**Background**
A builder of packing lines for steel service centres wraps coils in stretch film. The film roll has to go through the coil's eye and round the outside, many times per coil. The builder wants a floor-standing six-axis heavy-payload robot arm with a tool for the roll. Two arms face each other across the coil and pass the roll between them. The bare arm is also sold for general handling.

**Goals**
- Payload 150 kg at 3.2 m reach.
- Main axes at least 80°/s, wrist axes at least 100°/s.
- Turn at least 150° each way on the floor, bend the wrist at least 115° each way, and turn the tool at least 300° each way.
- Carry a roll 180 mm across and 230 mm long, on a 76 to 77 mm core, through a 500 mm eye in coils up to 800 mm wide. Draw film from a full roll at 50 N or more.
- Hold its pose when power fails. Each axis can then be released by hand.
- The tool's outside lines can be changed without opening the arm.

**Constraints**
- 1,500 a year. Mid-priced: cost counts, but so does a standstill.
- At most 1,800 kg installed, with tool and floor mounting.
- With the arm upright, nothing that turns reaches more than 800 mm behind the turning axis.
- Foot: eight M24 bolts on an 800 mm circle, in pairs 15° apart on the diagonals. The mounting is welded to the cell's floor beams.
- Tool flange: ISO 9409-1-160-11-M12.
- Supply from the cell's cabinet: 400 V drive outputs, 24 V, air at 6 bar.
- Indoor steel hall with scale dust. No oil may drip on coils.
- The maker machines, fabricates, finishes and assembles machinery, and buys plastics, castings, electronics, forgings, rubber, composites, extrusions and drives from the trade.

# The design

**What 150 kg at 3.2 m asks of each joint**

I set the shoulder 320 mm ahead of the turning axis and 780 mm up, the lower arm at 1,280 mm, and the forearm 200 mm above the elbow and 1,592.5 mm long. With the lower arm 85° forward, its limit, and the forearm stretched out, the wrist centre is 320 + 1,280 × sin 85° + √(1,592.5² + 200²) = 3,200 mm from axis 1.

The payload at the flange loads the elbow with 150 × 9.81 × 1.8 = 2.6 kN m. With the forearm, wrist and their motors I estimate just under 5 kN m. At the shoulder the payload makes 150 × 9.81 × 3.08 = 4.5 kN m, and everything together about 13 kN m. That last figure shapes the machine.

A drive for 13 kN m would need twice the motor and reducer that the other main axes need. A counterweight could take 7 kN m off it. But with the arm upright it hangs under the shoulder, so its lever is less than 780 mm, and it would weigh at least 7,000 / (9.81 × 0.78) = 915 kg. That breaks the mass limit. I take a spring balancer of about 150 kg, with its pivots only 349 mm behind axis 1, so that its can stays inside the 800 mm.

Its rod pulls on a crank of 205 mm on the lower arm. With the arm upright, crank and rod are almost in line and the pull has hardly any lever. At 85° forward the lever is 200 mm and the springs pull 35 kN, which gives 7.0 kN m. The most that is left for the drive is an estimated 6.2 kN m, against 6.6 rated.

The springs must fit a can of 314 mm bore and be no longer than 272 mm when the arm is fully forward. One spring of the full 69 N/mm, with the outer spring's turns, needs wire of about 31 mm and is solid at 9.5 × 31 = 295 mm. Three nested springs of 26, 21 and 17 mm wire share the rate, and the outer one is solid at 247 mm. The 25 mm left is about half of what the spring standard asks even under a steady load, and I accepted that for a short can. But a broken spring leaves more of the arm's weight to whoever releases the brake of axis 2. For a moving load the standard asks most of the inner spring, with 12.5 working turns 184 mm across: 2 × 0.02 × 12.5 × 184 = 92 mm. So the gap is missed, and can, rod and springs must grow by about 70 mm. How the longer springs and the piston move together over the whole swing of axis 2 has to be worked out first, and so has the fatigue life of the wire, which works between 410 and 730 MPa. The springs are pre-set and shot-peened.

**Drives and structure**

Axes 1 to 3 share one 32 N m, 4,000 rpm motor, which keeps spares simple. Axis 2 drives through 261:1 and needs 90 × 261 / 6 = 3,915 rpm for 90°/s. Axis 3 has 221:1 and is rated at 5.0 kN m, so it has almost no reserve for a payload whose centre lies ahead of the flange. Axis 1 has a hollow 37:1 reducer behind a 5:1 gear pair, so the motor stands beside the cables. Stretched out, I estimate an inertia of about 4,000 kg m², and 11 kN m of peak torque reaches 100°/s in about 0.6 s.

The wrist motors could sit at the elbow and drive through nested shafts, but the shafts would fill the forearm, where the lines must go. I put motors 5 and 6 in the wrist. Two 8 kg motors cost the elbow about 220 N m. The payload at the flange loads axes 4 and 5 with 150 × 9.81 × 0.2 = 294 N m, against 1,150 rated. Even if all 30 kg of the film tool sat at the roll, 1,235 mm out, axis 6 would bear 363 N m of its 600.

Axis 4 turns a hollow shaft in two taper roller bearings through three spur stages, 90:1. The teeth are hobbed and not ground after hardening, so they need play. Two eccentric rings under the second shaft close the last mesh to 0.07 mm. About 3.5 arcmin remain, or 1.3 mm at the roll.

The lower arm stands on the right only. A fork would need a second leg where motor 2 lies. The price is twist, because the load hangs up to 340 mm to one side, so the arm is a closed box with 10 mm walls.

The links are ductile iron, sand-cast with cores. Welded boxes would need many seams and stress relief at 1,500 a year, and aluminium would have under half the stiffness for the same section. Casting asks for even walls, risers or chills at the thick stop blocks and flanges, and machined seats only where something fits. The gear and wrist covers carry less and are cast aluminium. Gears are case-hardened steel, brackets are laser-cut and bent sheet, and the cable guide and forearm covers are moulded.

**Lines through six joints**

The main harness rises through axis 1 inside a steel tube of 100 mm bore. Between its clamps 795 mm are free, about 500 of them along the axis, so ±170° twists it by 214°/m, or by up to 340°/m if the bends hold the twist back. It runs inside the lower arm, loops behind the elbow and enters the forearm through a smooth acetal guide. The main motors get separate screened cores, which stand more twist than one thick cable. Whether 340°/m is within their limit isn't shown, and the cable's maker must say.

Up to the elbow the tool's lines belong to the main harness, and pass the lower arm in a conduit outside it. From there on they are a harness of their own, in a conduit that runs through the rear of the forearm, leaves by its side and comes off at both ends. A rotary feed-through at the flange lets axis 6 turn ±360° without moving it. At the ends of axes 4 and 5 the conduit bends on an estimated 75 and 101 mm, tighter than is good for long life. I treat it as a wearing part, but its life stays open: the conduit's maker must confirm these radii, or the loops must be widened.

**Through the coil's eye**

The tool is an aluminium beam of 120 × 80 × 4 mm across the flange. On its end a tool changer holds a carriage with the roll. The carriage has a changer plate at either end, so the second arm can take it from the far side. From the wrist's side to the carriage's near end there are 1,082 − 199 = 883 mm. Carriage and roll together fit a circle of about 372 mm.

Rubber rings grip the core, and a spring presses the spindle on a friction ring. With 210 N on the spring and the roll upright I reckon on 5.8 N m, or 5.8 / 0.09 = 64 N of film from a full roll. Lying, the roll's weight no longer presses on the ring, and the pull is lower. Hanging, the weight pulls away from the ring, and I would expect only about 35 N. So the nut squeezes the spring from 48 to 39.7 mm, which gives 38 × 8.3 = 315 N. The 105 N more press on the ring and on the thrust washer, at mean radii of 55.5 and 16.5 mm. With the friction guessed at 0.3 they add 105 × 0.3 × (0.0555 + 0.0165) = 2.3 N m, or 25 N of film. That makes 60 N hanging and 89 N upright.

**Building and servicing**

The first reducer goes under the frame, and the base under its carrier, on a stand that is open below. Then come motor 1, the second reducer, motor 2 and the lower arm. The balancer is closed under a press and pinned in with the arm upright. Elbow and wrist are built on benches. The main harness is threaded once the arm is complete, before the covers close; the floor plate, the tool and its conduit follow. Piston, rod and eye are screwed tight and then reamed together for their dowels, so they stay a marked set. The small motors' gears are pressed on with the motor cap off and the shaft's rear end on an anvil, so that the motor bearings carry nothing.

**Against the brief**

- Reach: met, 3,200 mm.
- Payload: to be tested. With 150 kg at the flange and the arm stretched out, axis 3 is only just inside its rating by my estimate. Axis 2 has only 0.4 kN m in hand. As my tally of the masses is above the budget, both moments must be reckoned again from it, and a drive that they overload must grow. A centre of mass ahead of the flange needs a lower payload.
- Speeds: met, 90°/s or more on the main axes for 80, and 120°/s or more in the wrist for 100. The motors nearest their limits are those of axis 2, at 3,915 of 4,000 rpm, and axis 5, at 3,347 of 3,500.
- Floor turn and tool turn: met, ±170° for 150° and ±360° for 300°.
- Wrist bend: met for the bare arm, ±130° for 115°. Missed with the film tool, whose roll meets the forearm beyond about ±80° when the beam is turned that way. The cell's program must keep out of that range. I ask the builder whether wrapping needs more.
- Eye and coil width: met, 372 mm in 500 and 883 mm for 800.
- Core grip: to be tested.
- Film tension: met by my estimate, 60 N with the roll hanging and 89 N with it upright. As the friction is a guess, the brake nut of each tool is set so that a full roll pulls 60 N hanging. Upright, the core grip then has 89 × 0.09 = 8.0 N m to hold. Near the core the pull rises to as much as 8.0 / 0.038 = 211 N, and whether the film tears there must be tried.
- Holding: met by design. Every motor has a spring-applied brake. Through the gears they hold 70 × 261 = 18.3 kN m on axis 2, against 13 even without the balancer, 15.5 on axis 3 against 5, and at least 2.0 in the wrist against about 0.4.
- Release by hand: missed in a full power cut. Each brake has a button, but the buttons need the cabinet's 24 V, so the cell must buffer the feed of the key switch that enables them. The brakes' normal supply must stay unbuffered, or they might not close when the mains fails.
- Outside lines: missed in part. The conduit from elbow to tool, which wears fastest, comes off at both ends, though a side cover of the forearm is best opened to thread the new one. The lines outside the lower arm belong to the main harness, and changing them means opening the arm. The lower conduit needs a plug and a hose union at the frame, two more joints to keep clean. The bracket there is full, so a place for them within reach from outside has to be worked out. Whether the upper conduit can be drawn in with the cover shut must be tried.
- Mass: to be tested against the 1,800 kg allowed. The budget, with floor plate and tool, is 1,480 kg. My tally of the links comes to about 1,630 kg. If the plate and tool, about 200 kg, have still to be added to it, the arm is over the limit and its castings must be lightened. So the tally must be redone with plate, tool and the longer balancer, and the first arm must be weighed.
- Rear swing: met, about 680 mm at the balancer's lid, which leaves 120 mm for the longer can.
- Foot, flange and supply: met. Eight M24 bolts stand on 800 mm in pairs 15° apart, the flange has eleven M12 threads and a dowel on 160 mm, and the inlets take 400 V, 24 V and air at 6 bar.
- Dust and oil tightness: to be tested. Gearboxes have lip seals, O-rings, gaskets or sealant.
- Volume: not shown. The processes are meant for 1,500 a year, but the hours of machining and assembly have to be worked out. The first castings should be X-rayed at their thick places.
- Cost: not costed. Drives, castings and hours must be priced before release.

**Still to be put right**

The model below still has the short balancer and the lower conduit without joints. Both must be put right before any arm is delivered. The buffered 24 V belongs to the cell, and must be there before its arm is switched on.

design.py (build123d, millimetres) builds the pieces and their assembly, and ends with product, the parts list, where each made piece names the folder of its shop programs. Its other words: bodies: what moves as one, the first standing still; joins: how the copies of a body hold; joints: a tree, each at 0 in the pose drawn; loops: pins that close a linkage; couples: gears, screws, belts and cables; springs: their two ends; order: each copy with the way it comes from, and how far; show: about six seconds of the product at work; stands: false if it is held, hung or bolted down; mounted: what a wall, door or bench holds; yearly: how many are made in a year; spec: the ratings, loads, sizes and flows of such a product; drives: what moves each axis; tools: tool points with their payload; harnesses: wires and cables with their ends, holds and runs, cut to length; tolerances: datums, sizes and fits that matter, by piece. Part 1 of 5:

FILE: design.py
"""Six-axis floor robot, 150 kg at 3.2 m, with its floor plate, tool conduit and film beam."""

import math
from collections import defaultdict, namedtuple
from functools import cache

from build123d import *


# Skeleton. In each link x is forward, y to the robot's left and z up.
SHOULDER_X, SHOULDER_Z = 320, 780
LOWER_ARM = 1280
ELBOW_RISE = 200
FOREARM = 1592.5
FLANGE_X = 200
POSE = (-74, 50, -27, 2, 67, 15)
RANGES = ((-170, 170), (-65, 85), (-180, 70), (-300, 300), (-130, 130), (-360, 360))

# Fits and fasteners
SLIP = 0.06  # on the diameter of a spigot or pin
MILLED_SLIP = 0.3  # where the bore is milled
PRESS = 0.03
SHRINK = 0.01  # a keyed gear's bore is ground this far under size; the 28 mm ones slide on at 170 C, those of the small motors are pressed on
SEAT_OVER = {25: 0.03, 42: 0.05}  # the lay shafts' seats, chilled to go in: their fits alone carry 250 and 1100 N m, twice the peak
LEAD_IN = 0.8
SKIN = 2  # what a spot face takes off a cast face
GASKET, GASKET_FREE, FOAM, FOAM_FREE = 1.2, 1.5, 2, 3  # as squeezed, and as cut
PITCH = {3: 0.5, 4: 0.7, 5: 0.8, 6: 1, 8: 1.25, 10: 1.5, 12: 1.75, 16: 2, 20: 1.5, 24: 3, 36: 2, 48: 2}
CLEARANCE = {3: 3.4, 4: 4.5, 5: 5.5, 6: 6.6, 8: 9, 10: 11, 12: 13.5, 16: 17.5}
HEAD = {3: (5.5, 2.5), 4: (7, 3), 5: (8.5, 4), 6: (10, 5), 8: (13, 6), 10: (16, 8), 12: (18, 10), 16: (24, 14)}  # ISO 4762
KEYS = {16: (5, 5, 2.3), 19: (6, 6, 2.8), 25: (8, 7, 3.3), 28: (8, 7, 3.3), 42: (12, 8, 3.3)}  # DIN 6885: width, height, hub depth
KEY_LENGTH = {25: 14, 42: 25}
PRESS_NUTS = {5: (6.4, 8.7, 2, 1), 6: (8.8, 11.1, 4.1, 3), 8: (10.5, 12.7, 5.5, 4)}  # self-clinching, type S: hole, body, height, grams
RIVET_NUT_D, RIVET_NUT_LENGTH = 11, 17

# Bought drives
Bolts = namedtuple("Bolts", "circle count size")
Motor = namedtuple("Motor", "title side length flange spigot bolts shaft reach socket kg")
MAIN_MOTOR = Motor("AC servo motor 400 V 7.5 kW, 32 Nm at 20 A, 80 Nm peak, 4000 rpm, 24 V brake 70 Nm, resolver, thermistor", 176, 300, 18, 130, Bolts(200, 4, 12), 28, 45, 268, 25)
ROLL_MOTOR = Motor("AC servo motor 400 V 3 kW, 14 Nm at 7 A, 36 Nm peak, 3000 rpm, 24 V brake 30 Nm, resolver, thermistor", 130, 280, 13, 95, Bolts(150, 4, 8), 16, 58, 250, 13)
WRIST_MOTOR = Motor("AC servo motor 400 V 2 kW, 9 Nm at 5 A, 24 Nm peak, 3500 rpm, 24 V brake 20 Nm, resolver, thermistor", 110, 240, 13, 80, Bolts(115, 4, 8), 19, 40, 45, 8)
TILT_MOTOR = WRIST_MOTOR._replace(socket=226)  # its sockets lie right under the wrist's cable cover
Reducer = namedtuple("Reducer", "title length body flange near far case out ratio bore kg")
REDUCERS = {
    1: Reducer("hollow cycloidal reducer 4900 Nm, 37:1", 187, 450, 520, 85, 180, Bolts(486, 24, 12), Bolts(300, 18, 16), 37, 112, 135),
    2: Reducer("cycloidal reducer 7000 Nm, 261:1", 170, 352, 398, 65, 115, Bolts(375, 24, 12), Bolts(212, 18, 16), 261, 0, 100),
    3: Reducer("cycloidal reducer 5000 Nm, 221:1", 125, 280, 325, 18, 63, Bolts(303, 24, 12), Bolts(184, 18, 12), 221, 0, 52),
    5: Reducer("cycloidal reducer 1225 Nm, 71:1", 72, 182, 220, 22, 38, Bolts(202, 12, 8), Bolts(100, 6, 12), 71, 0, 13),
    6: Reducer("cycloidal reducer 600 Nm, 101:1", 70, 150, 183, 29, 47, Bolts(167, 12, 8), Bolts(78, 9, 10), 101, 0, 8.5),
}
CARRIER_D = {1: 348, 2: 272, 3: 216, 5: 140, 6: 116}
RING_PINS = 40
PILOT = 3  # depth of the recess that centres a link on its carrier
SPIGOT_HEIGHT, SHAFT_STEP = 8, 10  # of a motor, from its seat

# Spur gears
Gear = namedtuple("Gear", "module teeth width bore")
# This shop has no gear grinder, so the teeth are hobbed with play for the quench's growth and the centres' scatter
BACKLASH = {1.5: 0.15, 2: 0.16, 2.5: 0.2, 3: 0.2}  # of a mesh, by module; half comes off each tooth
# The second shaft of axis 4 lies in two eccentric rings. Both are pressed in at the angle that leaves the last mesh 0.07 of play; 20 degrees make 0.2 of it
ECCENTRIC_D, ECCENTRIC_THROW, ECCENTRIC_GRIP, MESH_SET = 72, 1, 0.05, 0.18  # MESH_SET: how far they close the centres
SWING_PINION, CENTRE_GEAR = Gear(2.5, 24, 30, 28), Gear(2.5, 120, 20, 0)
ROLL_PINION, FIRST_WHEEL = Gear(1.5, 22, 20, 16), Gear(1.5, 88, 16, 25)
FIRST_PINION, SECOND_WHEEL = Gear(2, 18, 28, 0), Gear(2, 80, 24, 42)
SECOND_PINION, ROLL_WHEEL = Gear(3, 17, 49, 0), Gear(3, 86, 44, 108)
TILT_PINION, IDLER, TILT_WHEEL = Gear(2.5, 28, 18, 19), Gear(2.5, 46, 18, 52), Gear(2.5, 66, 18, 25)

# Bearings and seals: bore, outside, width
REAR_BEARING, FRONT_BEARING = (150, 210, 38), (160, 220, 38)
FIRST_BEARING, SECOND_BEARING = (20, 47, 14), (25, 62, 17)
IDLER_BEARING, PIVOT_BEARING, EYE_BEARING = (25, 52, 18), (70, 110, 20), (35, 72, 28)
GUARD_SEAL, SLEEVE_SEAL, FOREARM_SEAL = (110, 140, 12), (120, 150, 12), (200, 230, 15)
IDLER_CLIP = (55, 2.15)  # groove for a circlip DIN 472 52 x 2
END_FLOAT, FLOATING_FIT = 1.5, 0.03  # the lay shafts' rear bearings slide in the cover, against wave washers
PRELOAD_SHIM = (150, 180, 2)  # DIN 988; the stack is chosen to preload the forearm's bearings
GUARD_SEAT, GUARD_LENGTH, GUARD_RING_D, FACE_RING_D = 130, 240, 125, 126
GROOVE_DEPTH, GROOVE_WIDTH = 2, 3.4  # for O-rings of 2.5 cord
TRUNNION_BUSH, ROD_BUSH = (50, 55, 25), (30, 34, 30)

# Floor plate and base
PLATE_D, PLATE_HOLE, PLATE_T = 1080, 500, 30
BASE_R, CROWN_R, CROWN_Z, SKIRT_Z = 360, 325, 200, 10
DECK_Z, DECK_UNDER = 120, 84
FOOT_TIP, FOOT_Z, ANCHOR_CIRCLE, ANCHOR_SPREAD = 523, 40, 800, 7.5
SNOUT_X, BOX_X, BOX_WIDTH, BOX_LOW, BOX_TOP = -420, -627, 300, 24, 232
SHEET = 3

# Frame
FRAME_Z = DECK_Z + REDUCERS[1].far
FRAME_R, FRAME_DECK, TUB_RIM = 272, 352, 428
SWING_MOTOR_ANGLE, SWING_MOTOR_Z, GUARD_SEAL_Z = 140, 356, 354
SHOULDER_FACE = -130  # the second reducer's output
CHEEK_FACE = SHOULDER_FACE + REDUCERS[2].far
INPUT_GAP = 45  # from a main reducer to its motor
SHOULDER_MOTOR_Y = SHOULDER_FACE + REDUCERS[2].length + INPUT_GAP
PEDESTAL = ((342, 86, 240, -95, 150, 42, 60), (420, 86, 338, -92, 218, 45, 116), (510, 87, 436, -84, 244, 46, 170), (590, 89, 498, -79, 232, 44, 190),
            (680, 96, 524, -72, 150, 42, 140), (780, 112, 526, -60, 66, 40, 60))  # z, x0, x1, y0, y1, corner, front left corner
BOWL = ((300, (6, -8, 246), (-98, 82, 138), (-90, -10, 168), (-95, -115, 112), (-35, -145, 115)),
        (365, (12, -8, 274), (-139, 116, 154), (-186, -14, 120), (-208, -264, 78), (-86, -250, 94)),
        (440, (40, -4, 288), (-142, 120, 162), (-272, -10, 70), (-314, -378, 50), (-164, -358, 68)),
        (530, (170, -2, 244), (-142, 120, 162), (-346, 4, 44), (-376, -418, 40), (-195, -402, 56)),
        (710, (280, -2, 188), (-142, 120, 162), (-420, 10, 40), (-440, -428, 40), (-195, -412, 56)))  # z, then circles x, y, radius
TRUNNION_X, BALANCER_Y, TRUNNION_Z = -349, -194, 638
BOWL_WALL, HORN_R = 16, 62
HORN_TOP = ((TRUNNION_X + 37, TRUNNION_Z + HORN_R, HORN_R - 2), (TRUNNION_X - HORN_R, TRUNNION_Z + HORN_R, HORN_R - 2))
BOWL_RIM = ((250, TUB_RIM + 6), (-30, 388, 170), (-180, 462, 110))  # x, z, corner: from the pedestal through the dip to the right horn
BOWL_LIP = ((290, -180), (158, -246, 250), (-34, -340, 300), (-172, -432, 120), (-270, -450))  # x, y, corner: the rim's upright edge
LEFT_HORN = ((-205, 336), (-245, 520, 200), (-302, 700, 58), (-415, 700, 62), (-415, 530, 120), (-254, 336))
FRAME_WALL = 13
CABLE_WINDOW = ((138, 385, 25), (228, 385, 30), (314, 474, 40), (295, 540, 30), (138, 560, 40))  # x, z, corner
WINDOW_BEAD, WINDOW_BEAD_Y = 25, -40  # width and face of the bead round the window, inside the pedestal
STOP_PIN_X, STOP_PIN_D, STOP_PIN_Z, STOP_PIN_TIP = 300, 44, 310, 213
STOP_SHANK_LENGTH = 70
HATCH_X, HATCH_Y, HATCH_Z, HATCH_W, HATCH_H = 225, 262, 540, 260, 190
DAMPER_SIDE, DAMPER_T = 44, 24
Stop = namedtuple("Stop", "radius y lug overrun")  # the dampers' middle, half the lug between them, and the degrees past the range at which a wedge lies flat on one
SHOULDER_STOP, ELBOW_STOP = Stop(227, -108, 23, 1), Stop(194, -201, 22, 2)
CHEEK_R = 202

# Balancer
CRANK, CRANK_ANGLE, EAR_R = 205, 11, 36
CAN_R, CAN_WALL, CAN_REAR, CAN_SEAT, CAN_NOSE, CAN_FLANGE_R = 166, 9, -190, 322, 388, 185
BOSS_Y, LUG_IN, LUG_OUT = 185, 188, 245
ROD_D, ROD_BORE, ROD_LENGTH, EYE_REACH, EYE_R, EYE_WIDTH = 48, 33, 585, 70, 48, 40
ROD_THREAD, EYE_THREAD, ROD_FLATS = 48, 36, (41, 80, 104)  # length of the piston's thread, size of the eye's; spanner flats: across, from, to
PISTON_D, PISTON_T, PISTON_HUB, PISTON_LENGTH, PISTON_COLLAR, PISTON_RELIEF = 276, 10, 84, 50, 5, 6
GUIDE_LENGTH, LID_T = 480, 20
Coil = namedtuple("Coil", "outside wire coils free hand step")  # step: how far its seats stand ahead of those of the outer spring
END_GRIND = 0.05
# 69 N/mm together, 20 kN upright and 35 kN at full reach: the wire works between 410 and 730 MPa
OUTER_SPRING, MIDDLE_SPRING, INNER_SPRING = Coil(292, 26, 7.5, 780, "right", 0), Coil(233, 21, 9.75, 780, "left", 6), Coil(184, 17, 12.5, 780, "right", 12)
SPRINGS = {"Outer spring": OUTER_SPRING, "Middle spring": MIDDLE_SPRING, "Inner spring": INNER_SPRING}

# Lower arm
SHOULDER_HUB_R, ELBOW_HUB_R = 178, 148
SHOULDER_CUP_R, ELBOW_CUP_R = 142, 131
ELBOW_FACE = -256  # the third reducer's output
SHOULDER_FLOOR, ELBOW_FLOOR = -166, -283
ARM_ROWS = ((0, -170, 170, -345, -136, 0.25), (140, -160, 196, -366, -137, 0.45), (280, -126, 210, -380, -142, 0.85), (420, -110, 208, -388, -152, 1),
            (640, -112, 190, -402, -176, 1), (860, -123, 168, -416, -201, 1), (1060, -135, 152, -429, -228, 0.9),
            (1170, -141, 146, -428, -246, 0.6), (1280, -143, 143, -420, -262, 0.3))  # z, rear, front, outer, inner, share of the bevels
ARM_BEVELS = ((55, 75), (70, 60), (55, 55), (110, 85))  # front outer, front inner, rear inner, rear outer
ARM_WALL = 10
ARM_CLAMPS = ((60, -397, 485), (55, -434, 985))
ARM_POSTS = ((70, -386, 300), (35, -432, 1065))
POST_PAD = 28
CORE_HOLES = ((25, -160, 498), (15, -195, 800))
ARM_SEAM = (-200, -214, -227, -240, -262, -285, -304, -310, -314)  # y of the parting ridge at each row
ARM_PADS = ((-149, -220, 185, 0.25, 56, 70), (-140, -312, 1175, -0.04, 42, 56), (-136, -296, 1075, -0.06, 46, 34))  # on the rear face: x, y, z, lean, width, height

# Elbow housing
DRUM_R = 163
DRUM_FACE = ELBOW_FACE + REDUCERS[3].far
ELBOW_MOTOR_Y = ELBOW_FACE + REDUCERS[3].length + INPUT_GAP
GEAR_CASE = ((0, ELBOW_RISE, 172), (130, 95, 100), (325, 85, 55), (330, 225, 55))  # y, z, radius
CASE_FRONT, CASE_FLOOR, CASE_SEAM, COVER_BACK = -150, -178, -215, -318
COVER_BOSS_X, ROLL_MOTOR_X, COLLAR_X, BEARING_X = -260, -146, 222, 165
TRAIN_ANGLES = (-35, 20, 25)  # from axis 4 to the second shaft, the first shaft and the motor
TOP_PAD_Z = 334
SADDLE = ((10, -146, 146, -166, -96, 30, 30), (96, -154, 158, -170, -91, 40, 50), (150, -160, 180, -168, -40, 40, 76), (200, -161, 196, -144, -10, 20, 84),
          (250, -161, 200, -102, 10, 9, 60), (292, -161, 196, -36, 18, 9, 30))  # z, x0, x1, y0, y1, rear and front corner
SADDLE_CORE = ((112, -128, 146, -153, -96, 20, 36), (155, -128, 150, -151, -52, 20, 44), (200, -126, 142, -128, -30, 16, 36), (248, -122, 128, -85, -10, 12, 20))
STOP_BLOCKS = (26, 17)  # degrees of the drum that each covers

# Forearm and wrist
TUBE_R, EXTENSION_R, TUBE_WALL, EXTENSION_WALL = 88, 82, 10, 7
JOINT_X, NECK_X, JOINT_R, NECK_R = 650, 1050, 114, 105
JOINT_BOLTS, NECK_BOLTS, WHEEL_BOLTS = Bolts(203, 12, 12), Bolts(188, 16, 10), Bolts(135, 12, 8)
JOINT_FLANGE, NECK_FLANGE, FOREARM_SPIGOT, WHEEL_PILOT, WHEEL_PILOT_DEPTH = 32, 24, 160, 118, 12
WINDOW_X, TUBE_POST_X = 394, 558
TILT_MOTOR_X = FOREARM - TILT_PINION.module * (TILT_PINION.teeth + 4 * IDLER.teeth + TILT_WHEEL.teeth) / 2
TILT_MOTOR_Y, TILT_FACE, TRAIN_Y = -100, -92, -163
FORK_Y, FORK_ROOT, RIGHT_SEAM, LEFT_SEAM, WRIST_Y = 105, 1345, -135, 150, 195
WRIST_ROWS = ((1075, -101, 101, 101, 99), (1110, -108, 112, 105, 92), (1150, -126, 138, 113, 70), (1200, -131, 145, 121, 55),
              (1300, -131, 145, 134, 48), (1420, -131, 145, 143, 44), (1510, -131, 140, 138, 40), (1550, -131, 137, 129, 38), (1585, -131, 134, 118, 36))  # x, right, left, half height, corner
RIGHT_CHEEK = ((TILT_MOTOR_X, 0, 100), (1500, -15, 140), (FOREARM, 0, 162), (1500, 15, 140))  # x, z, radius
LEFT_CHEEK = ((1195, -50, 54), (FOREARM, 0, 132), (1195, 50, 54))
WRIST_WALL, PIVOT_Y, PIVOT_BORE, IDLER_SEAT_D = 10, 118, 80, 24
RIGHT_BOSS, LEFT_BOSS, TILT_WAY = -96, 100, 4  # the tilt housing goes in midway between the bosses, TILT_WAY left of its place
TURN_FACE, TURN_MOTOR_X = 165, 45  # the last reducer's output, and its motor's seat
FLANGE_D, FLANGE_CIRCLE, FLANGE_RECESS = 200, 160, 100  # ISO 9409-1-160-11-M12

# Tool: x along the beam, z up, from the flange's face
ADAPTER_D, ADAPTER_T, HUB_D, HUB_LENGTH = 196, 18, 100, 24
BEAM_W, BEAM_H, BEAM_WALL, BEAM_BEVEL, BEAM_REAR, BEAM_FRONT = 120, 80, 4, 12, -112, 1042
BEAM_TOP = -ADAPTER_T - HUB_LENGTH
BEAM_Z = BEAM_TOP - BEAM_H / 2
END_T, END_PLUG, PLUG_PLAY = 14, 26, 0.6  # the play takes up the extrusion's scatter
BACKING = (140, 90, 8)  # a steel plate inside the beam spreads the screws' load over its wall
MASTER_T, COUPLING_T = 26, 18  # the two halves of the tool changer
CARRIAGE_LENGTH, CARRIAGE_H = 270, 76
ROLL_D, ROLL_CORE, ROLL_H = 180, 76, 230
SENSOR_X, LENS_Z = 760, 50
FINGER_Y, FINGER_SPAN = 64, 44  # the finger stands to one side, and the sensor looks past it at the roll

# Holders of conduit and cable: bore, height of the axis, width, screw spacing, screw
Clamp = namedtuple("Clamp", "bore height width span size")
CONDUIT_CLAMP, TRUNK_CLAMP, ARM_CLAMP = Clamp(48, 44, 44, 90, 8), Clamp(34, 26, 24, 58, 6), Clamp(29, 26, 24, 58, 6)
BRANCH_CLAMP, LEAD_CLAMP = Clamp(19, 20, 20, 48, 6), Clamp(14, 18, 16, 42, 6)
HIGH_CLAMP = CONDUIT_CLAMP._replace(bore=43, height=56)  # lifts the upper conduit just over the gear case
ARM_POST, TUBE_POST = Clamp(29, 47, 24, 60, 8), Clamp(19, 45, 20, 0, 8)

X, Y, Z = Vector(1, 0, 0), Vector(0, 1, 0), Vector(0, 0, 1)
CUT = Mode.SUBTRACT


# ---- Places: a plane stands for a face, with its normal out of the metal

def at(point, out=Z):
    out = Vector(out).normalized()
    guide = X if abs(out.X) < 0.9 else Y
    return Plane(origin=point, x_dir=guide - out * guide.dot(out), z_dir=out)


def side(y):
    return Plane.XZ.offset(-y)


def end(x):
    return Plane.YZ.offset(x)


def level(z):
    return Plane.XY.offset(z)


def polar(radius, angle, about=(0, 0)):
    return about[0] + radius * math.cos(math.radians(angle)), about[1] + radius * math.sin(math.radians(angle))


def spots(plane, points):
    return [Plane(plane.location * Pos(*point)) for point in points]


def ring(plane, bolts, first=None):
    first = 180 / bolts.count if first is None else first
    return spots(plane, [polar(bolts.circle / 2, first + 360 * k / bolts.count) for k in range(bolts.count)])


def grid(plane, along, across):
    return spots(plane, [(u, v) for u in sorted({-along / 2, along / 2}) for v in sorted({-across / 2, across / 2})])


def lifted(planes, by):
    return [plane.offset(by) for plane in planes]


def flipped(plane):
    return Plane(plane.origin, plane.x_dir, -plane.z_dir)


def feet(planes, clamp):
    return [hole for plane in planes for hole in grid(plane, 0, clamp.span)]


# ---- Sketches

def outline(points):
    """A polygon; a third number rounds that corner."""
    corners = []
    for before, here, after in zip([points[-1], *points], points, [*points[1:], points[0]]):
        tip, radius = Vector(*here[:2]), here[2] if len(here) > 2 else 0
        a, b = (Vector(*before[:2]) - tip).normalized(), (Vector(*after[:2]) - tip).normalized()
        half = math.radians(a.get_angle(b)) / 2
        reach = radius and radius / math.tan(half)
        corners.append([tip + a * reach, tip + (a + b).normalized() * (radius / math.sin(half) - radius), tip + b * reach] if radius else [tip])
    return closed(corners)


def closed(corners):
    edges = []
    for corner, following in zip(corners, [*corners[1:], corners[0]]):
        if len(corner) == 3:
            edges.append(Edge.make_three_point_arc(*corner))
        edges.append(Edge.make_line(corner[-1], following[0]))
    face = Face(Wire(edges))
    return face if face.normal_at().Z > 0 else -face


def box(u0, u1, v0, v1, corner=0):
    return outline([(u0, v0, corner), (u1, v0, corner), (u1, v1, corner), (u0, v1, corner)])


def rounded(u0, u1, v0, v1, *corners):
    """A box with a radius of its own at each corner, anticlockwise from the first."""
    return outline([(*tip, radius) for tip, radius in zip(((u0, v0), (u1, v0), (u1, v1), (u0, v1)), corners)])


def square(along, across, corner=0):
    return box(-along / 2, along / 2, -across / 2, across / 2, corner)


def bevelled(along, across, bevel):
    u, v = along / 2, across / 2
    return outline([(u, bevel - v), (u, v - bevel), (u - bevel, v), (bevel - u, v), (-u, v - bevel), (-u, bevel - v), (bevel - u, -v), (u - bevel, -v)])


def disc(d, centre=(0, 0)):
    return Pos(*centre) * Face(Wire.make_circle(d / 2))


def belt(circles, grow=0):
    """The outline that a belt takes round circles (u, v, radius), listed anticlockwise."""
    normals = [math.degrees(math.atan2(b[1] - a[1], b[0] - a[0]) - math.acos((a[2] - b[2]) / math.dist(a[:2], b[:2])))
               for a, b in zip(circles, [*circles[1:], circles[0]])]
    wraps = [(start, start + (stop - start) % 360 / 2, stop) for start, stop in zip([normals[-1], *normals], normals)]
    return closed([[Vector(*polar(circle[2] + grow, angle, circle)) for angle in wrap] for circle, wrap in zip(circles, wraps)])


def round_rim(circles, inset, count):
    """Evenly spaced points inside a belt outline, alike on both sides of its first circle."""
    edges = belt(circles, -inset).outer_wire()
    first = edges.edges()[0].length / 2 / edges.length
    return [tuple(edges.position_at((first + k / count) % 1))[:2] for k in range(count)]


def pitch_r(gear):
    return gear.module * gear.teeth / 2


def tip_d(gear):
    return gear.module * (gear.teeth + 2)


def teeth(gear):
    """Involute teeth of 20 degrees, the first on +x."""
    pitch, pressure = pitch_r(gear), math.radians(20)
    base, root, tip = pitch * math.cos(pressure), pitch - 1.25 * gear.module, pitch + gear.module

    def half(radius):
        roll = math.acos(min(base / radius, 1))
        return math.degrees((math.pi * gear.module - BACKLASH[gear.module]) / (4 * pitch) + math.tan(pressure) - pressure - math.tan(roll) + roll)

    foot, step, edges = max(base, root), 360 / gear.teeth, []
    radii = [foot + share * (tip - foot) for share in (0, 0.12, 0.34, 0.65, 1)]
    for k in range(gear.teeth):
        rise, fall = ([polar(r, k * step + way * half(r)) for r in radii] for way in (-1, 1))
        low = [polar(root, k * step + turn) for turn in (-half(foot), half(foot), step - half(foot))]
        edges += [Edge.make_three_point_arc(*flank[first:first + 3]) for flank in (rise, fall[::-1]) for first in (0, 2)]
        edges += [Edge.make_line(rise[-1], fall[-1]), Edge.make_line(low[1], low[2])]
        if foot > root:
            edges += [Edge.make_line(low[0], rise[0]), Edge.make_line(fall[0], low[1])]
    return Face(Wire(edges))


def stepped(outside, inside=(), edge=0.5):
    """The half section of a turned piece from steps (diameter, from, to), with a lead-in at each end."""
    def run(steps, way):
        points = [(d / 2, z) for d, *span in steps for z in span]
        (r0, z0), (r1, z1) = points[0], points[-1]
        return [(r0 + way * edge, z0), (r0, z0 + edge), *points[1:-1], (r1, z1 - edge), (r1 + way * edge, z1)] if edge else points
    return run(outside, -1) + (run(inside, 1)[::-1] if inside else [(0, outside[-1][2]), (0, outside[0][1])])


def tube(bore, outside, z0, z1, edge=0.5):
    return stepped([(outside, z0, z1)], [(bore, z0, z1)], edge)


# ---- Features, added to the piece that is being built

def turned(section, plane=Plane.XY, mode=Mode.ADD):
    revolve(plane.location * (Plane.XZ * outline(section)), Axis(plane.origin, plane.z_dir), mode=mode)


def slab(planes, sketch, start, stop, edge=0, mode=Mode.ADD):
    """The sketch drawn out along the normal of each plane, with rounded edges if asked."""
    solid = Solid.extrude(Pos(0, 0, start) * sketch, (0, 0, stop - start))
    if edge:
        rims = solid.edges().group_by(Axis.Z)
        solid = solid.fillet(edge, rims[0] + rims[-1])
    add([plane.location * solid for plane in (planes if isinstance(planes, list) else [planes])], mode=mode)


def across(sketch, y0, y1, edge=0, mode=Mode.ADD):
    slab(Plane.XZ, sketch, -y1, -y0, edge, mode)


def pad(planes, sketch, depth):
    slab(planes, sketch, -depth, 0)


def toothed(gear, z0=0):
    gaps = Face(Wire.make_circle(tip_d(gear) / 2 + 1), [teeth(gear).outer_wire()])
    slab(Plane.XY, gaps, z0, z0 + gear.width, mode=CUT)


def keyway(bore, z0, z1):
    width, _, depth = KEYS[bore]
    slab(Plane.XY, box(0, bore / 2 + depth, -width / 2, width / 2), z0, z1, mode=CUT)


def key_floor(d):
    return d / 2 + KEYS[d][2] - 0.3 - KEYS[d][1]


def key_sketch(d):
    reach, radius = (KEY_LENGTH[d] - KEYS[d][0]) / 2, KEYS[d][0] / 2
    return belt([(0, -reach, radius), (0, reach, radius)])


def stop_wedge(stop, angle, way, hub_r, y0, y1):
    """Its face lies flat on the whole of a damper whose lug points this way; its back slopes down to the hub."""
    face, tip = stop.lug + DAMPER_T, stop.radius + DAMPER_SIDE / 2 - 1
    corners = [(face, 0.8 * hub_r, 0), (face, tip, 1), (face + 17, tip, 8), (*polar(hub_r + 16, 52), 0), (*polar(0.86 * hub_r, 46), 0)]
    slab(Plane(Rot(0, angle, 0) * Plane.XZ.location), outline([(way * u, v, corner) for u, v, corner in corners]), -y1, -y0)


def stop_block(stop, angle, way, hub_r, span, y0, y1):
    """Like a wedge, but as high at its back as at its face."""
    face, tip = stop.lug + DAMPER_T, stop.radius + DAMPER_SIDE / 4
    back = math.degrees(math.atan2(tip, face)) - span
    corners = [(face, 0.8 * hub_r, 7), (face, tip, 7), (*polar(tip, back), 14), (*polar(0.86 * hub_r, back - 7), 7)]
    slab(Plane(Rot(0, angle, 0) * Plane.XZ.location), outline([(way * u, v, corner) for u, v, corner in corners]), -y1, -y0, 5)


def folded(path, width, thickness=SHEET, bend=1):
    """A strip along y, bent to a middle line (x, z) with an inner radius of so many thicknesses."""
    ways = [(Vector(*b) - Vector(*a)).normalized() for a, b in zip(path, path[1:])]
    faces = {1: [], -1: []}
    for point, a, b in zip(path, [ways[0], *ways], [*ways, ways[-1]]):
        mitre, turn = Z.cross(a + b) / (1 + a.dot(b)), a.cross(b).Z
        for way, points in faces.items():
            corner = Vector(*point) + mitre * (way * thickness / 2)
            points.append((corner.X, corner.Y, 0 if abs(turn) < 1e-6 else thickness * (bend if way * turn > 0 else bend + 1)))
    across(outline(faces[1] + faces[-1][::-1]), -width / 2, width / 2)


Cut = namedtuple("Cut", "kind name planes d depth fine", defaults=[False])


def faced(name, plane):
    return Cut("face", name, [plane], 0, 0)


def spigot(name, plane, d, height):
    return Cut("spigot", name, [plane], d, height)


def bored(name, planes, d, depth):
    return Cut("bore", name, planes if isinstance(planes, list) else [planes], d, depth)


def fine_bored(name, planes, d, depth):  # a seat to IT7 or better; those that are too wide for the boring head are ground
    return bored(name, planes, d, depth)._replace(fine=True)


def sunk(name, floors, d, depth):
    return Cut("spot", name, lifted(floors, depth), d, depth)


def counterbored(name, floors, d, depth):
    return Cut("counterbore", name, lifted(floors, depth), d, depth)


def back_faced(name, plane, d):
    """The back of a flange, from this diameter outward."""
    return Cut("back", name, [plane], d, SKIN)


def drilled(name, planes, d, depth):
    return Cut("drill", name, planes, d, depth)


def reamed(name, planes, d, depth):
    return Cut("ream", name, planes, d, depth)


def tapped(name, planes, size, depth):
    return Cut("tap", name, planes, size, depth)


def pilot_hole(cut):
    """Diameter and full depth of the drill that goes first."""
    if cut.kind == "tap":
        return round(cut.d - PITCH[cut.d] + 0.01, 1), cut.depth + 3 * PITCH[cut.d]
    return (cut.d - (0.2 if cut.d <= 13 else 0.5), cut.depth + 1) if cut.kind == "ream" else (cut.d, cut.depth)


def machined(cuts, pointed=False):
    """Seats with their lead-in, spot faces, and holes with the drill's point."""
    tools = []
    for cut in cuts:
        r = cut.d / 2
        if cut.kind in ("face", "spigot"):
            continue
        if cut.kind == "back":
            turned(tube(cut.d, 2 * cut.d, 0, cut.depth, 0), *cut.planes, CUT)
            continue
        if cut.kind == "bore":
            wall = [(r + LEAD_IN, 0), (r, -LEAD_IN), (r, -cut.depth), (0, -cut.depth)]
        elif cut.kind in ("spot", "counterbore") or cut.kind == "ream" and not pointed:
            wall = [(r, 0), (r, -cut.depth), (0, -cut.depth)]
        else:
            d, depth = pilot_hole(cut)
            wall = list(dict.fromkeys([(r, 0), (r, -cut.depth), (d / 2, -cut.depth), (d / 2, -depth), (0, -depth - 0.3 * d)]))
        tool = Solid.revolve(Plane.XZ * outline([(0, 0), *wall]), 360, Axis.Z)
        tools += [plane.location * tool for plane in cut.planes]
    if tools:
        add(tools, mode=CUT)


def finished(blank, cuts):
    with BuildPart() as piece:
        add(blank)
        machined(cuts)
    return piece.part


def turned_piece(section, cuts=(), pointed=False):
    with BuildPart() as piece:
        turned(section)
        machined(cuts, pointed)
    return piece.part


def motor_seat(name, plane, motor, wall):
    return [faced(f"{name} seat", plane), fine_bored(f"{name} pilot", plane, motor.spigot, wall),
            tapped(f"{name} screws", ring(plane, motor.bolts), motor.bolts.size, 1.5 * motor.bolts.size + 2)]


def nut_holes(name, planes, size, thickness):
    return drilled(f"nuts of {name}", planes, PRESS_NUTS[size][0], thickness + 1)


def oil_ports(planes, depth):
    return tapped("oil ports", planes, 20, depth)


def zero_seats(*planes):
    """One on either side of each axis: the two pins of its calibration gauge enter them only at the axis' zero."""
    return reamed("calibration seats", list(planes), 8, 9)


def carrier_dowel(axis, face=Plane.XY):
    return spots(face, [polar(REDUCERS[axis].out.circle / 2, 120)])[0]


def clocked(axis):
    return reamed("carrier dowel", [flipped(carrier_dowel(axis, CARRIER_FACES[axis]))], 8, 13)


CARRIER_FACES = {1: at((0, 0, DECK_Z), -Z), 2: side(SHOULDER_FACE), 3: at((0, ELBOW_FACE, LOWER_ARM), -Y), 6: flipped(level(FLANGE_X - TURN_FACE))}


# ---- Floor plate and base

FOOT_ANGLES = (45, 135, 225, 315)
ANCHORS = spots(level(FOOT_Z), [polar(ANCHOR_CIRCLE / 2, foot + way * ANCHOR_SPREAD) for foot in FOOT_ANGLES for way in (-1, 1)])
GUIDE_HOLES = spots(Plane.XY, [polar(FOOT_TIP - 60, foot) for foot in FOOT_ANGLES])
BASE_DOWELS = GUIDE_HOLES[::3]
FOOT_JACKS = spots(level(FOOT_Z + SKIN), [polar(FOOT_TIP - 88, foot + way * ANCHOR_SPREAD / 3) for foot in FOOT_ANGLES for way in (-1, 1)])
PLATE_CUTS = [tapped("anchor threads", lifted(ANCHORS, -FOOT_Z), 24, PLATE_T + 6), reamed("base dowels", BASE_DOWELS, 16, PLATE_T + 1)]


def make_floor_plate():
    with BuildPart() as plate:
        turned(tube(PLATE_HOLE, PLATE_D, -PLATE_T, 0, 0))
        machined(PLATE_CUTS)
    return plate.part


SNOUT = at((SNOUT_X, 0, (BOX_LOW + BOX_TOP) / 2), -X)
SNOUT_SCREWS = [at((SNOUT_X, y, BOX_LOW + 22), -X) for y in range(-105, 106, 70)]
HOOD_WIDTH = SNOUT_X - BOX_X + 30
HOOD_GAP, HOOD_FOAM, HOOD_DROP = 3.5, 5, BOX_TOP - BOX_LOW + 13
BOX_LID, HOOD_SPAN = at((BOX_X + HOOD_WIDTH / 2, 0, BOX_TOP + SHEET / 2 + HOOD_GAP)), (HOOD_WIDTH - 36, 210)
HOOD_SCREWS = grid(BOX_LID, *HOOD_SPAN)
DECK_SCREWS = ring(at((0, 0, DECK_UNDER), -Z), REDUCERS[1].out)
BOTTOM_SCREWS = ring(at((0, 0, SKIRT_Z), -Z), Bolts(688, 6, 6), 30)
BASE_CLAMP = at((-225, 0, DECK_UNDER), -Z)
BASE_PORT = at((CROWN_R + 10, 0, 160), X)
DRAIN_PORT, DRAIN_WAY, DRAIN_RING_D = at((350, 0, 102), X), at((REDUCERS[1].out.circle / 2, 0, DECK_Z)), 17  # the oil of axis 1 leaves through its carrier
BASE_EARTH = at((SNOUT_X, 50, BOX_TOP - 20), -X)  # left bare of paint
BASE_CUTS = [
    faced("feet", at((0, 0, 0), -Z)), faced("screw ring", at((0, 0, DECK_UNDER), -Z)), faced("deck", level(DECK_Z + PILOT)),
    fine_bored("carrier pilot", level(DECK_Z + PILOT), CARRIER_D[1], PILOT), fine_bored("cable guard seat", level(DECK_Z), GUARD_SEAT, 6),
    sunk("anchor faces", ANCHORS, 50, 4), drilled("anchor holes", ANCHORS, 30, FOOT_Z + 1),
    drilled("carrier screws", DECK_SCREWS, CLEARANCE[16], DECK_Z - DECK_UNDER + 1),
    tapped("box screws", SNOUT_SCREWS, 6, 12), tapped("hood screws", lifted(HOOD_SCREWS[2:], -HOOD_GAP), 5, 12), tapped("cover screws", BOTTOM_SCREWS, 6, 12),
    tapped("clamp screws", feet([BASE_CLAMP], TRUNK_CLAMP), 6, 14), *(sunk("oil port face", [port], 28, SKIN) for port in (BASE_PORT, DRAIN_PORT)),
    oil_ports([BASE_PORT, DRAIN_PORT], 18), drilled("leak oil way", [BASE_PORT], 8, 76), drilled("oil drain", [DRAIN_PORT.offset(-22)], 18, 180),
    sunk("drain seal seat", [DRAIN_WAY.offset(-2)], DRAIN_RING_D + 1, 2), drilled("drain way", [DRAIN_WAY], 10, 16),
    tapped("earth screw", [BASE_EARTH], 6, 15), tapped("jacking threads", FOOT_JACKS, 12, FOOT_Z + SKIN + 4),
    reamed("guide holes", lifted(GUIDE_HOLES, FOOT_Z + SKIN), 16, FOOT_Z + SKIN + 1), clocked(1), zero_seats(at((STOP_PIN_X + 8, 36, CROWN_Z)))]


@cache
def base_casting():
    with BuildPart() as base:
        turned([(0, SKIRT_Z), (BASE_R, SKIRT_Z), (BASE_R, 92, 25), (CROWN_R + 4, 138, 20), (CROWN_R, CROWN_Z, 6), (0, CROWN_Z)])
        corners = [Plane.XY.rotated((0, 0, angle)) for angle in FOOT_ANGLES]
        slab(corners, outline([(290, -150), (415, -108, 30), (FOOT_TIP, 0, 40), (415, 108, 30), (290, 150)]), 0, FOOT_Z + 2)
        cheeks = [Plane(corner.location * Plane.XZ.location) for corner in corners]
        slab(cheeks, outline([(280, 20), (428, 20), (428, 46, 14), (362, 122, 20), (280, 132)]), -100, 100)
        slab(corners, box(350, 520, -84, 84, 20), FOOT_Z + 2, 160, mode=CUT)
        slab(Plane.XY, disc(2 * BASE_R - 4), -1, SKIRT_Z, mode=CUT)
        with BuildPart(mode=CUT):  # notches and sunk panels
            notches = [Plane.XY.rotated((0, 0, angle)) for angle in range(-150, 151, 15) if angle]
            slab(notches, box(286, 360, -23, 23, 10), 148, CROWN_Z + 1)  # seats for movable stops
            slab([Plane.XY.rotated((0, 0, angle)) for angle in (-90, 0, 90)], box(352, 400, -48, 48, 4), 45, 140)
        pad(SNOUT, square(BOX_WIDTH, BOX_TOP - BOX_LOW + SHEET, 3), 94)
        pad(SNOUT, box(-146, 146, -66, 100, 22), 140)
        slab(Plane.XY, box(-332, -274, -24, 24, 8), 170, 252, 5)  # the fixed stop of axis 1
        pad(BASE_PORT.offset(SKIN), disc(44), 32)
        with BuildPart(mode=CUT):  # reducer well and cable way
            turned([(0, DECK_Z + PILOT), (190, DECK_Z + PILOT), (194, 116), (264, 116, 10), (264, 260), (0, 260)])
            turned([(75, DECK_Z - 6), (126, DECK_Z - 6), (130, 130), (72, 130)])
            turned([(0, 0), (332, 0), (332, 30), (343, 40, 8), (343, 88, 16), (315, 132, 8), (282, 132, 8), (278, 96, 16), (169, 96), (165, DECK_UNDER), (135, DECK_UNDER),
                    (131, 96), (52, 96, 14), (52, 130), (0, 130)])
            slab(SNOUT, square(236, 132, 20), -30, 1)
            slab(SNOUT, square(268, 180, 14), -80, -22)
            slab(end(SNOUT_X), box(-90, 90, 28, 104, 18), 16, 125)
        pad(BASE_CLAMP, square(32, 84, 8), 16)
        slab(DRAIN_PORT, disc(34), -212, SKIN)
    return base.part


def make_base():
    return finished(base_casting(), BASE_CUTS)


def make_bottom_cover():
    with BuildPart() as cover:
        slab(Plane.XY, disc(2 * BASE_R - 10), SKIRT_Z - SHEET, SKIRT_Z)
        slab(BOTTOM_SCREWS, disc(CLEARANCE[6]), 0, SHEET, mode=CUT)
    return cover.part


BOX_PATH = [(SNOUT_X - SHEET / 2, BOX_LOW + 36), (SNOUT_X - SHEET / 2, BOX_LOW),
            (BOX_X + SHEET / 2, BOX_LOW), (BOX_X + SHEET / 2, BOX_TOP), (BOX_X + 28, BOX_TOP)]
POWER_INLET, SIGNAL_INLET, TOOL_INLET, AIR_INLET = spots(at((BOX_X, 0, 90), -X), [(0, 0), (95, 0), (-95, 0), (-95, -55)])
POWER_WINDOW, POWER_SPAN, INLET_THREAD, AIR_THREAD = (86, 76), (110, 65), 25, 14  # heavy-duty housing size 32B; M23 socket on an M25x1.5 thread
POWER_SCREWS = grid(POWER_INLET, *POWER_SPAN)
EARTH_STUD = at((SNOUT_X - 60, 100, BOX_LOW + SHEET / 2))
BOX_CUTS = [nut_holes("hood", lifted(HOOD_SCREWS[:2], -HOOD_GAP), 5, SHEET), nut_holes("earth", [EARTH_STUD], 6, SHEET), nut_holes("power inlet", POWER_SCREWS, 5, SHEET)]
HOOD_PATH = [(way * ((BOX_WIDTH + SHEET) / 2 + HOOD_GAP), z) for way, z in ((-1, -HOOD_DROP), (-1, SHEET / 2), (1, SHEET / 2), (1, -HOOD_DROP))]


def make_connector_box():  # its front flange is bedded on the base in sealant
    with BuildPart() as tray:
        folded(BOX_PATH, BOX_WIDTH)
        slab(SNOUT_SCREWS, disc(CLEARANCE[6]), 0, SHEET, mode=CUT)
        slab(POWER_INLET, square(*POWER_WINDOW, 2), -SHEET, 0, mode=CUT)
        slab([SIGNAL_INLET, TOOL_INLET], disc(INLET_THREAD + 0.4), -SHEET, 0, mode=CUT)
        slab(AIR_INLET, disc(AIR_THREAD + 0.4), -SHEET, 0, mode=CUT)
        machined(BOX_CUTS)
    return tray.part


def make_box_hood():
    with BuildPart() as hood:
        folded(HOOD_PATH, HOOD_WIDTH)
        slab(grid(Plane.XY, *HOOD_SPAN[::-1]), disc(CLEARANCE[5]), 0, SHEET, mode=CUT)
    return hood.part


def make_hood_seal():  # one loop inside the hood, over the tray's edges and round the base's snout
    half, length = BOX_WIDTH / 2 + HOOD_GAP, HOOD_WIDTH / 2
    with BuildPart() as seal:
        across(outline([(-half, -HOOD_DROP), (half, -HOOD_DROP), (half, 0, SHEET), (-half, 0, SHEET)]), -length, length)
        across(box(HOOD_FOAM - half, half - HOOD_FOAM, -HOOD_DROP, -HOOD_FOAM), -length, length, mode=CUT)
        slab(Plane.YZ, box(26 - length, length - 26, 26 - HOOD_DROP, 0), -half, half, mode=CUT)
        slab(grid(Plane.XY, *HOOD_SPAN[::-1]), disc(CLEARANCE[5]), -HOOD_FOAM, 0, mode=CUT)
    return seal.part


CABLE_GUARD = stepped([(GUARD_SEAT + 2 * PRESS, -6, -2), (GUARD_RING_D - 4, -2, 0), (GUARD_SEAL[0], 0, GUARD_LENGTH)], [(100, -6, GUARD_LENGTH)], 1)


def make_cable_guard():
    return turned_piece(CABLE_GUARD)


# ---- Frame

SWING_SEAT = Plane(Rot(0, 0, SWING_MOTOR_ANGLE) * Pos(pitch_r(SWING_PINION) + pitch_r(CENTRE_GEAR), 0, SWING_MOTOR_Z) * Rot(0, 0, -90))
SHOULDER_AXIS = at((SHOULDER_X, 0, SHOULDER_Z), Y)
SHOULDER_SEAT = Plane((SHOULDER_X, SHOULDER_MOTOR_Y, SHOULDER_Z), -X, Y)
CHEEK = at((SHOULDER_X, CHEEK_FACE, SHOULDER_Z), -Y)
FRAME_UNDER = at((0, 0, FRAME_Z), -Z)
LUGS = [at((TRUNNION_X, BALANCER_Y + way * LUG_OUT, TRUNNION_Z), Y * way) for way in (-1, 1)]
TRUNNION_BOLTS = Bolts(78, 3, 8)
HATCH = at((HATCH_X, HATCH_Y, HATCH_Z), Y)
HATCH_HOLES = [(u * (HATCH_W / 2 - 11), v * (HATCH_H / 2 - 11)) for u in (-1, 0, 1) for v in (-1, 1)]
BOARD_ROOM = ((0, -22), (0, -82), (58, -140), (HATCH_W - 24, -140), (HATCH_W - 24, -22))  # from its rear wall, and from the hatch
CABLE_ENTRY, ENTRY_SPAN, ENTRY_BORE = HATCH.offset(BOARD_ROOM[2][1]), (64, 44), 26
FORK_THREADS = spots(side(BALANCER_Y - LUG_OUT + 2), [(x + shift, z) for x in (-335, -275) for shift, z in ((0, 545), (20, 485))])
STOP_SEAT = at((STOP_PIN_X, 0, STOP_PIN_Z), -Z)
STOP_SCREW = at((STOP_PIN_X + 38, 0, STOP_PIN_Z + 45), X)
SHOULDER_DAMPERS = [at((SHOULDER_X + way * SHOULDER_STOP.lug, SHOULDER_STOP.y, SHOULDER_Z + SHOULDER_STOP.radius), X * way) for way in (-1, 1)]
BRACKET_SEAT = Plane(Pos(140, -200, TUB_RIM + 4) * Rot(0, 0, -70))
SHELF_SEAT = at((86, 22, 580))  # of the harness clamp: high over the cable guard, so that the harness twists along 0.5 m of axis 1
FRAME_CLAMP, SHELF_SCREWS = spots(SHELF_SEAT, [(-24, 0)])[0], grid(at(SHELF_SEAT.offset(-24).origin, -X), 28, 0)
FRAME_PORTS = [at((-70, -170, FRAME_DECK + 4)), *spots(SHOULDER_AXIS.offset(153), [polar(156, -60), polar(156, 30)])]

FRAME_CUTS = [
    faced("underside", FRAME_UNDER), fine_bored("first reducer pilot", FRAME_UNDER, REDUCERS[1].body, 20),
    tapped("first reducer screws", ring(FRAME_UNDER, REDUCERS[1].case), 12, 28),
    *motor_seat("motor 1", SWING_SEAT, MAIN_MOTOR, 26), fine_bored("guard seal seat", level(GUARD_SEAL_Z), GUARD_SEAL[1], GUARD_SEAL[2]),
    faced("cheek", CHEEK), fine_bored("second reducer pilot", CHEEK, REDUCERS[2].body, 32), tapped("second reducer screws", ring(CHEEK, REDUCERS[2].case), 12, 23),
    *motor_seat("motor 2", SHOULDER_SEAT, MAIN_MOTOR, 34),
    *(faced("trunnion lug", lug) for lug in LUGS), *(fine_bored("trunnion bore", lug, TRUNNION_BUSH[0], LUG_OUT - LUG_IN + 1) for lug in LUGS),
    tapped("trunnion screws", [hole for lug in LUGS for hole in ring(lug, TRUNNION_BOLTS)], 8, 20),
    faced("board hatch", HATCH), tapped("hatch screws", spots(HATCH, HATCH_HOLES), 6, 14),
    bored("stop pin socket", STOP_SEAT, STOP_PIN_D, STOP_SHANK_LENGTH + 2), drilled("stop pin screw", [STOP_SCREW], CLEARANCE[8], 18),
    tapped("damper screws", SHOULDER_DAMPERS, 8, 14), tapped("bracket screws", grid(BRACKET_SEAT, 0, 70), 8, 16),
    tapped("shelf screws", SHELF_SCREWS, 6, 14), oil_ports(FRAME_PORTS[:1], 26), oil_ports(FRAME_PORTS[1:], 18), drilled("oil ways", FRAME_PORTS[1:], 12, 70),
    faced("oil ports", FRAME_PORTS[1]), tapped("cable entry screws", grid(CABLE_ENTRY, *ENTRY_SPAN), 5, 12), tapped("threads for fork-lift pockets", FORK_THREADS, 12, 22),
    drilled("water drains", [at((84, 30, FRAME_DECK + 14), -X), at((0, FRAME_R, FRAME_DECK + 6), Y)], 14, 32),
    zero_seats(at((STOP_PIN_X + 38, 0, STOP_PIN_Z + 16), X), at((SHOULDER_X + 217, 24, SHOULDER_Z), X))]


def pedestal_section(row, wall=0):
    z, x0, x1, y0, y1, corner, chin = row
    return level(z) * rounded(x0 + wall, x1 - 1.4 * wall, y0 + wall, y1 - wall, *(radius - wall for radius in (corner, corner, chin, corner)))


@cache
def frame_casting():
    horn_out, horn_in, foot = BALANCER_Y - LUG_OUT + 2, BALANCER_Y - LUG_IN, FRAME_Z + 1
    with BuildPart() as hollow:
        loft([level(z + 15) * belt(circles, -BOWL_WALL) for z, *circles in BOWL])
        slab(Plane.YZ, outline([(-184, foot), (horn_in + 8, 452, 130), (horn_in + 8, 800), (-600, 800), (-600, foot)]), -600, 600, mode=CUT)  # the wall swells into the horn
    with BuildPart() as bowl:
        loft([level(z) * belt(circles) for z, *circles in BOWL])
        seen = outline([(TRUNNION_X - HORN_R, foot - 40, 14), (600, foot - 40, 14), (600, 540, 14), (BOWL_RIM[0][0], 540, 14), (*BOWL_RIM[0], 14), *BOWL_RIM[1:], *HORN_TOP])
        across(seen, horn_out, FRAME_R, 7, Mode.INTERSECT)  # its left side is flat, to stand on while the right side is milled
        slab(Plane.YZ, belt([(BALANCER_Y, TRUNNION_Z - 20, LUG_IN), (BALANCER_Y, 900, LUG_IN)]), -500, -100, mode=CUT)  # the balancer swings in this saddle
        slab(Plane.YZ, outline([(-20, 800), (-20, 590), (10, 590), (10, TUB_RIM), (400, TUB_RIM), (400, 800)]), -600, 600, mode=CUT)
        slab(Plane.YZ, outline([(-600, TUB_RIM), (-162, TUB_RIM, 60), (-60, 530), (-20, 530), (-20, 600), (-600, 600)]), 100, 600, mode=CUT)  # the rim rises to the cheek
        slab(Plane.XY, outline([(-270, -500), (290, -500), *BOWL_LIP]), 360, 520, mode=CUT)
        add(hollow.part, mode=CUT)
    with BuildPart() as frame:
        turned([(0, FRAME_Z), (FRAME_R, FRAME_Z), (FRAME_R, 342), (FRAME_R - 3, 346), (250, FRAME_DECK), (0, FRAME_DECK)])
        loft([pedestal_section(row) for row in PEDESTAL])
        slab(CHEEK, disc(428), -4, 100, mode=CUT)
        slab(Plane.YZ, outline([(-120, 620), (CHEEK_FACE + 4, 706), (CHEEK_FACE + 4, 800), (-120, 800)]), 60, 600, mode=CUT)  # the pedestal runs out into the cheek
        turned([(0, CHEEK_FACE), (CHEEK_R, CHEEK_FACE), (CHEEK_R, CHEEK_FACE + 6), (214, CHEEK_FACE + 6), (217, CHEEK_FACE + 9), (217, 72, 30), (152, 112, 20),
                (146, 147), (143, 150), (0, 150)], SHOULDER_AXIS)
        add(bowl.part)
        with BuildPart():  # left horn, lugs and bosses
            across(outline(LEFT_HORN), BALANCER_Y + LUG_IN - 1, BALANCER_Y + LUG_OUT - 2, 7)
            pad(LUGS, disc(104), 8)
            slab(end(SHOULDER_X - 140), outline([(60, 590), (256, 590), (140, 850, 20), (60, 850)]), -12, 4)  # gusset
            nose = SHOULDER_STOP.y - DAMPER_SIDE / 2
            slab(end(SHOULDER_X), outline([(nose, 984, 2), (-6, 984), (-6, 960), (70, 960), (55, 1032, 15), (nose, 1032, 2)]), -SHOULDER_STOP.lug, SHOULDER_STOP.lug)  # damper lug
            slab(at((SHOULDER_X, 0, 0)), outline([(-22, -80), (22, -80), (46, -8, 10), (46, 40, 14), (-46, 40, 14), (-46, -8, 10)]), 985, 1031)
            pad(HATCH, square(HATCH_W, HATCH_H, 14), 110)
            pad(STOP_SEAT, box(-60, 38, -38, 38, 30), 134)
            slab(level(FRAME_DECK), box(236, 261, 20, 56), -4, 10)  # its root
            pad(BRACKET_SEAT, square(28, 100, 12), 84)
            pad(level(GUARD_SEAL_Z), disc(158), 20)
            pad(FRAME_PORTS[0], disc(40), 12)
            pad(FRAME_PORTS[1:], disc(36), 84)
        with BuildPart(mode=CUT):  # room for the boards and the harness
            room = [(FRAME_DECK + 8, *PEDESTAL[0][1:]), *PEDESTAL[1:5]]
            loft([pedestal_section(row, FRAME_WALL) for row in room], ruled=True)
            slab(HATCH, square(HATCH_W - 44, HATCH_H - 44, 14), -24, 1)
            slab(HATCH, square(HATCH_W - 24, HATCH_H - 24, 10), -98, -22)
            turned([(0, -100), (226, -100), (226, 0), (204, 14), (204, 76), (150, 126), (150, 226), (0, 226)], SHOULDER_AXIS, CUT)
            across(Face(outline(CABLE_WINDOW).outer_wire().offset_2d(WINDOW_BEAD)), -100, WINDOW_BEAD_Y, mode=CUT)  # the bead stays
            across(outline(CABLE_WINDOW), -100, WINDOW_BEAD_Y + 1)
            slab(end(80), box(15, 156, 440, 550, 45), 0, 32)  # arch for the motor leads
            slab(end(80), box(-10, 54, 578, 636, 22), 0, 36)  # way in for the harness
        with BuildPart():  # walls that close the boards' room, and the stop pin's socket
            recess = at((HATCH_X - HATCH_W / 2 + 12, HATCH_Y, HATCH_Z))
            walls = [(u + du, v + dv) for (u, v), (du, dv) in zip(BOARD_ROOM, ((-10, 0), (-10, -4), (-4, -10), (10, -10), (10, 0)))]
            slab(recess, outline(walls), 2 - HATCH_H / 2, HATCH_H / 2 - 2)
            slab(STOP_SEAT, disc(STOP_PIN_D + 24), -STOP_SHANK_LENGTH - 26, -40)
        slab(recess, outline(BOARD_ROOM), 12 - HATCH_H / 2, HATCH_H / 2 - 12, mode=CUT)
        slab(CABLE_ENTRY, disc(48), -11, 1, mode=CUT)
        with BuildPart(mode=CUT):  # gear chambers, cable bore and motor shroud
            slab(SWING_SEAT, square(204, 204, 24), -4, 200)
            slab(FRAME_UNDER, disc(436), -33, 1)
            slab(Plane.XY, disc(118), FRAME_Z, 400)
            turned([(0, -16), (168, -16), (168, 24), (186, 28), (191, 35), (191, 63), (185, 74), (151, 95), (146, 90), (144, 54, 2), (0, 54)], SHOULDER_AXIS)
            turned([(0, -4), (127, -4), (130, -1), (136, 90), (136, 250), (0, 250)], SHOULDER_SEAT)
        with BuildPart():
            pad(SHOULDER_SEAT, square(168, 168, 12), 8)
            pad(SWING_SEAT, square(168, 168, 12), 16)
            slab(SHELF_SEAT, box(0, 22, -36, 36, 4), -38, -2)
    return frame.part


def make_frame():
    return finished(frame_casting(), FRAME_CUTS)


STOP_PIN = stepped([(STOP_PIN_D - MILLED_SLIP, -STOP_SHANK_LENGTH, STOP_PIN_Z - STOP_PIN_TIP)], edge=1)  # bears the drive's peak; in a crash it bends, and is replaced
STOP_PIN_CUTS = [tapped("retaining thread", [at((STOP_PIN_D / 2, 0, STOP_PIN_Z - STOP_SCREW.origin.Z), X)], 8, 28)]


def make_stop_pin():
    return turned_piece(STOP_PIN, STOP_PIN_CUTS)


BRACKET_T, BRACKET_RISE, BRACKET_WIDTH = 5, 15, 200
BRACKET_PATH = [(-20, BRACKET_T / 2), (30, BRACKET_T / 2), polar(70, BRACKET_RISE, (30, BRACKET_T / 2))]
BRACKET_SHELF = Plane(Pos(30, 0, BRACKET_T / 2) * Rot(0, -BRACKET_RISE, 0) * Pos(42, 0, BRACKET_T / 2))
SHELF_CONDUIT, SHELF_TRUNK = spots(BRACKET_SHELF, [(0, 42), (0, -58)])
BRACKET_CUTS = [nut_holes("conduit clamp", feet([SHELF_CONDUIT], CONDUIT_CLAMP), 8, BRACKET_T), nut_holes("harness clamp", feet([SHELF_TRUNK], ARM_CLAMP), 6, BRACKET_T)]


def make_frame_bracket():
    with BuildPart() as bracket:
        folded(BRACKET_PATH, BRACKET_WIDTH, BRACKET_T)
        slab(grid(Plane.XY, 0, 70), disc(CLEARANCE[8]), 0, BRACKET_T, mode=CUT)
        machined(BRACKET_CUTS)
    return bracket.part


SHELF_PATH, SHELF_WIDTH = [(-40, -BRACKET_T / 2), (-BRACKET_T / 2, -BRACKET_T / 2), (-BRACKET_T / 2, -36)], 80
SHELF_CUTS = [nut_holes("harness clamp", feet([at(FRAME_CLAMP.origin - SHELF_SEAT.origin)], TRUNK_CLAMP), 6, BRACKET_T)]


def make_clamp_shelf():
    with BuildPart() as shelf:
        folded(SHELF_PATH, SHELF_WIDTH, BRACKET_T)
        slab([at(hole.origin - SHELF_SEAT.origin, -X) for hole in SHELF_SCREWS], disc(CLEARANCE[6]), 0, BRACKET_T, mode=CUT)
        machined(SHELF_CUTS)
    return shelf.part


# Boards on the inside of the hatch cover: centre, size
Board = namedtuple("Board", "u v width height")
MEASURING_BOARD, BRAKE_BOARD = Board(-40, -18, 124, 96), Board(65, 0, 72, 124)
BOARD_T, BOARD_EDGE, STANDOFF = 1.6, 5, 10
BUTTON_U, BUTTON_PITCH = 14, 19
BUTTONS = [(BUTTON_U, BUTTON_PITCH * (k - 2.5)) for k in range(6)]
BATTERY_AT, BATTERY_SPAN = (-40, 52), 96
GUARD_T, GUARD_SCREWS = 8, [(BUTTON_U, way * 3.4 * BUTTON_PITCH) for way in (-1, 1)]
BOARD_COVER_CUTS = [tapped("guard screws", spots(at((*BRAKE_BOARD[:2], SHEET)), GUARD_SCREWS), 4, SHEET + 2)]
BUTTON_GUARD_CUTS = [drilled("screws", spots(level(GUARD_T), GUARD_SCREWS), CLEARANCE[4], GUARD_T + 1)]


def board_holes(board, plane=Plane.XY):
    return grid(spots(plane, [board[:2]])[0], board.width - 2 * BOARD_EDGE, board.height - 2 * BOARD_EDGE)


def make_board_cover():
    with BuildPart() as cover:
        slab(Plane.XY, square(HATCH_W, HATCH_H, 14), 0, SHEET)
        slab(spots(Plane.XY, HATCH_HOLES), disc(CLEARANCE[6]), 0, SHEET, mode=CUT)
        slab(board_holes(MEASURING_BOARD) + board_holes(BRAKE_BOARD) + grid(at((*BATTERY_AT, 0)), BATTERY_SPAN, 0), disc(CLEARANCE[3]), 0, SHEET, mode=CUT)
        slab(spots(at((*BRAKE_BOARD[:2], 0)), BUTTONS), disc(10), 0, SHEET, mode=CUT)
        machined(BOARD_COVER_CUTS)
    return cover.part


def make_button_guard():  # each button lies 4 mm down in a well of its own
    with BuildPart() as guard:
        slab(at((BUTTON_U, 0, 0)), square(26, 7.6 * BUTTON_PITCH, 10), 0, GUARD_T)
        slab(spots(Plane.XY, BUTTONS), disc(15), 0, GUARD_T, mode=CUT)
        machined(BUTTON_GUARD_CUTS)
    return guard.part


def gasket(outer, inner, holes, thickness=GASKET_FREE):
    with BuildPart() as sheet:
        slab(Plane.XY, outer, 0, thickness)
        slab(Plane.XY, inner, 0, thickness, mode=CUT)
        for points, d in holes:
            slab(spots(Plane.XY, points), disc(d), 0, thickness, mode=CUT)
    return sheet.part


def make_hatch_gasket():
    return gasket(square(HATCH_W, HATCH_H, 14), square(HATCH_W - 44, HATCH_H - 44, 14), [(HATCH_HOLES, CLEARANCE[6])], FOAM_FREE)


def bare_board(board):
    with BuildPart() as laminate:
        slab(Plane.XY, square(board.width, board.height), 0, BOARD_T)
        slab(board_holes(board._replace(u=0, v=0)), disc(3.2), 0, BOARD_T, mode=CUT)
    return laminate.part


def make_measuring_board():
    return bare_board(MEASURING_BOARD)


def make_brake_board():
    return bare_board(BRAKE_BOARD)


# ---- Lower arm

CRANK_AT = polar(CRANK, 180 + CRANK_ANGLE)
EAR_GAP, EAR_T = 46, 23
EAR = at((CRANK_AT[0], BALANCER_Y - EAR_GAP / 2 - EAR_T, CRANK_AT[1]), -Y)
CRANK_BOLTS = Bolts(52, 3, 6)
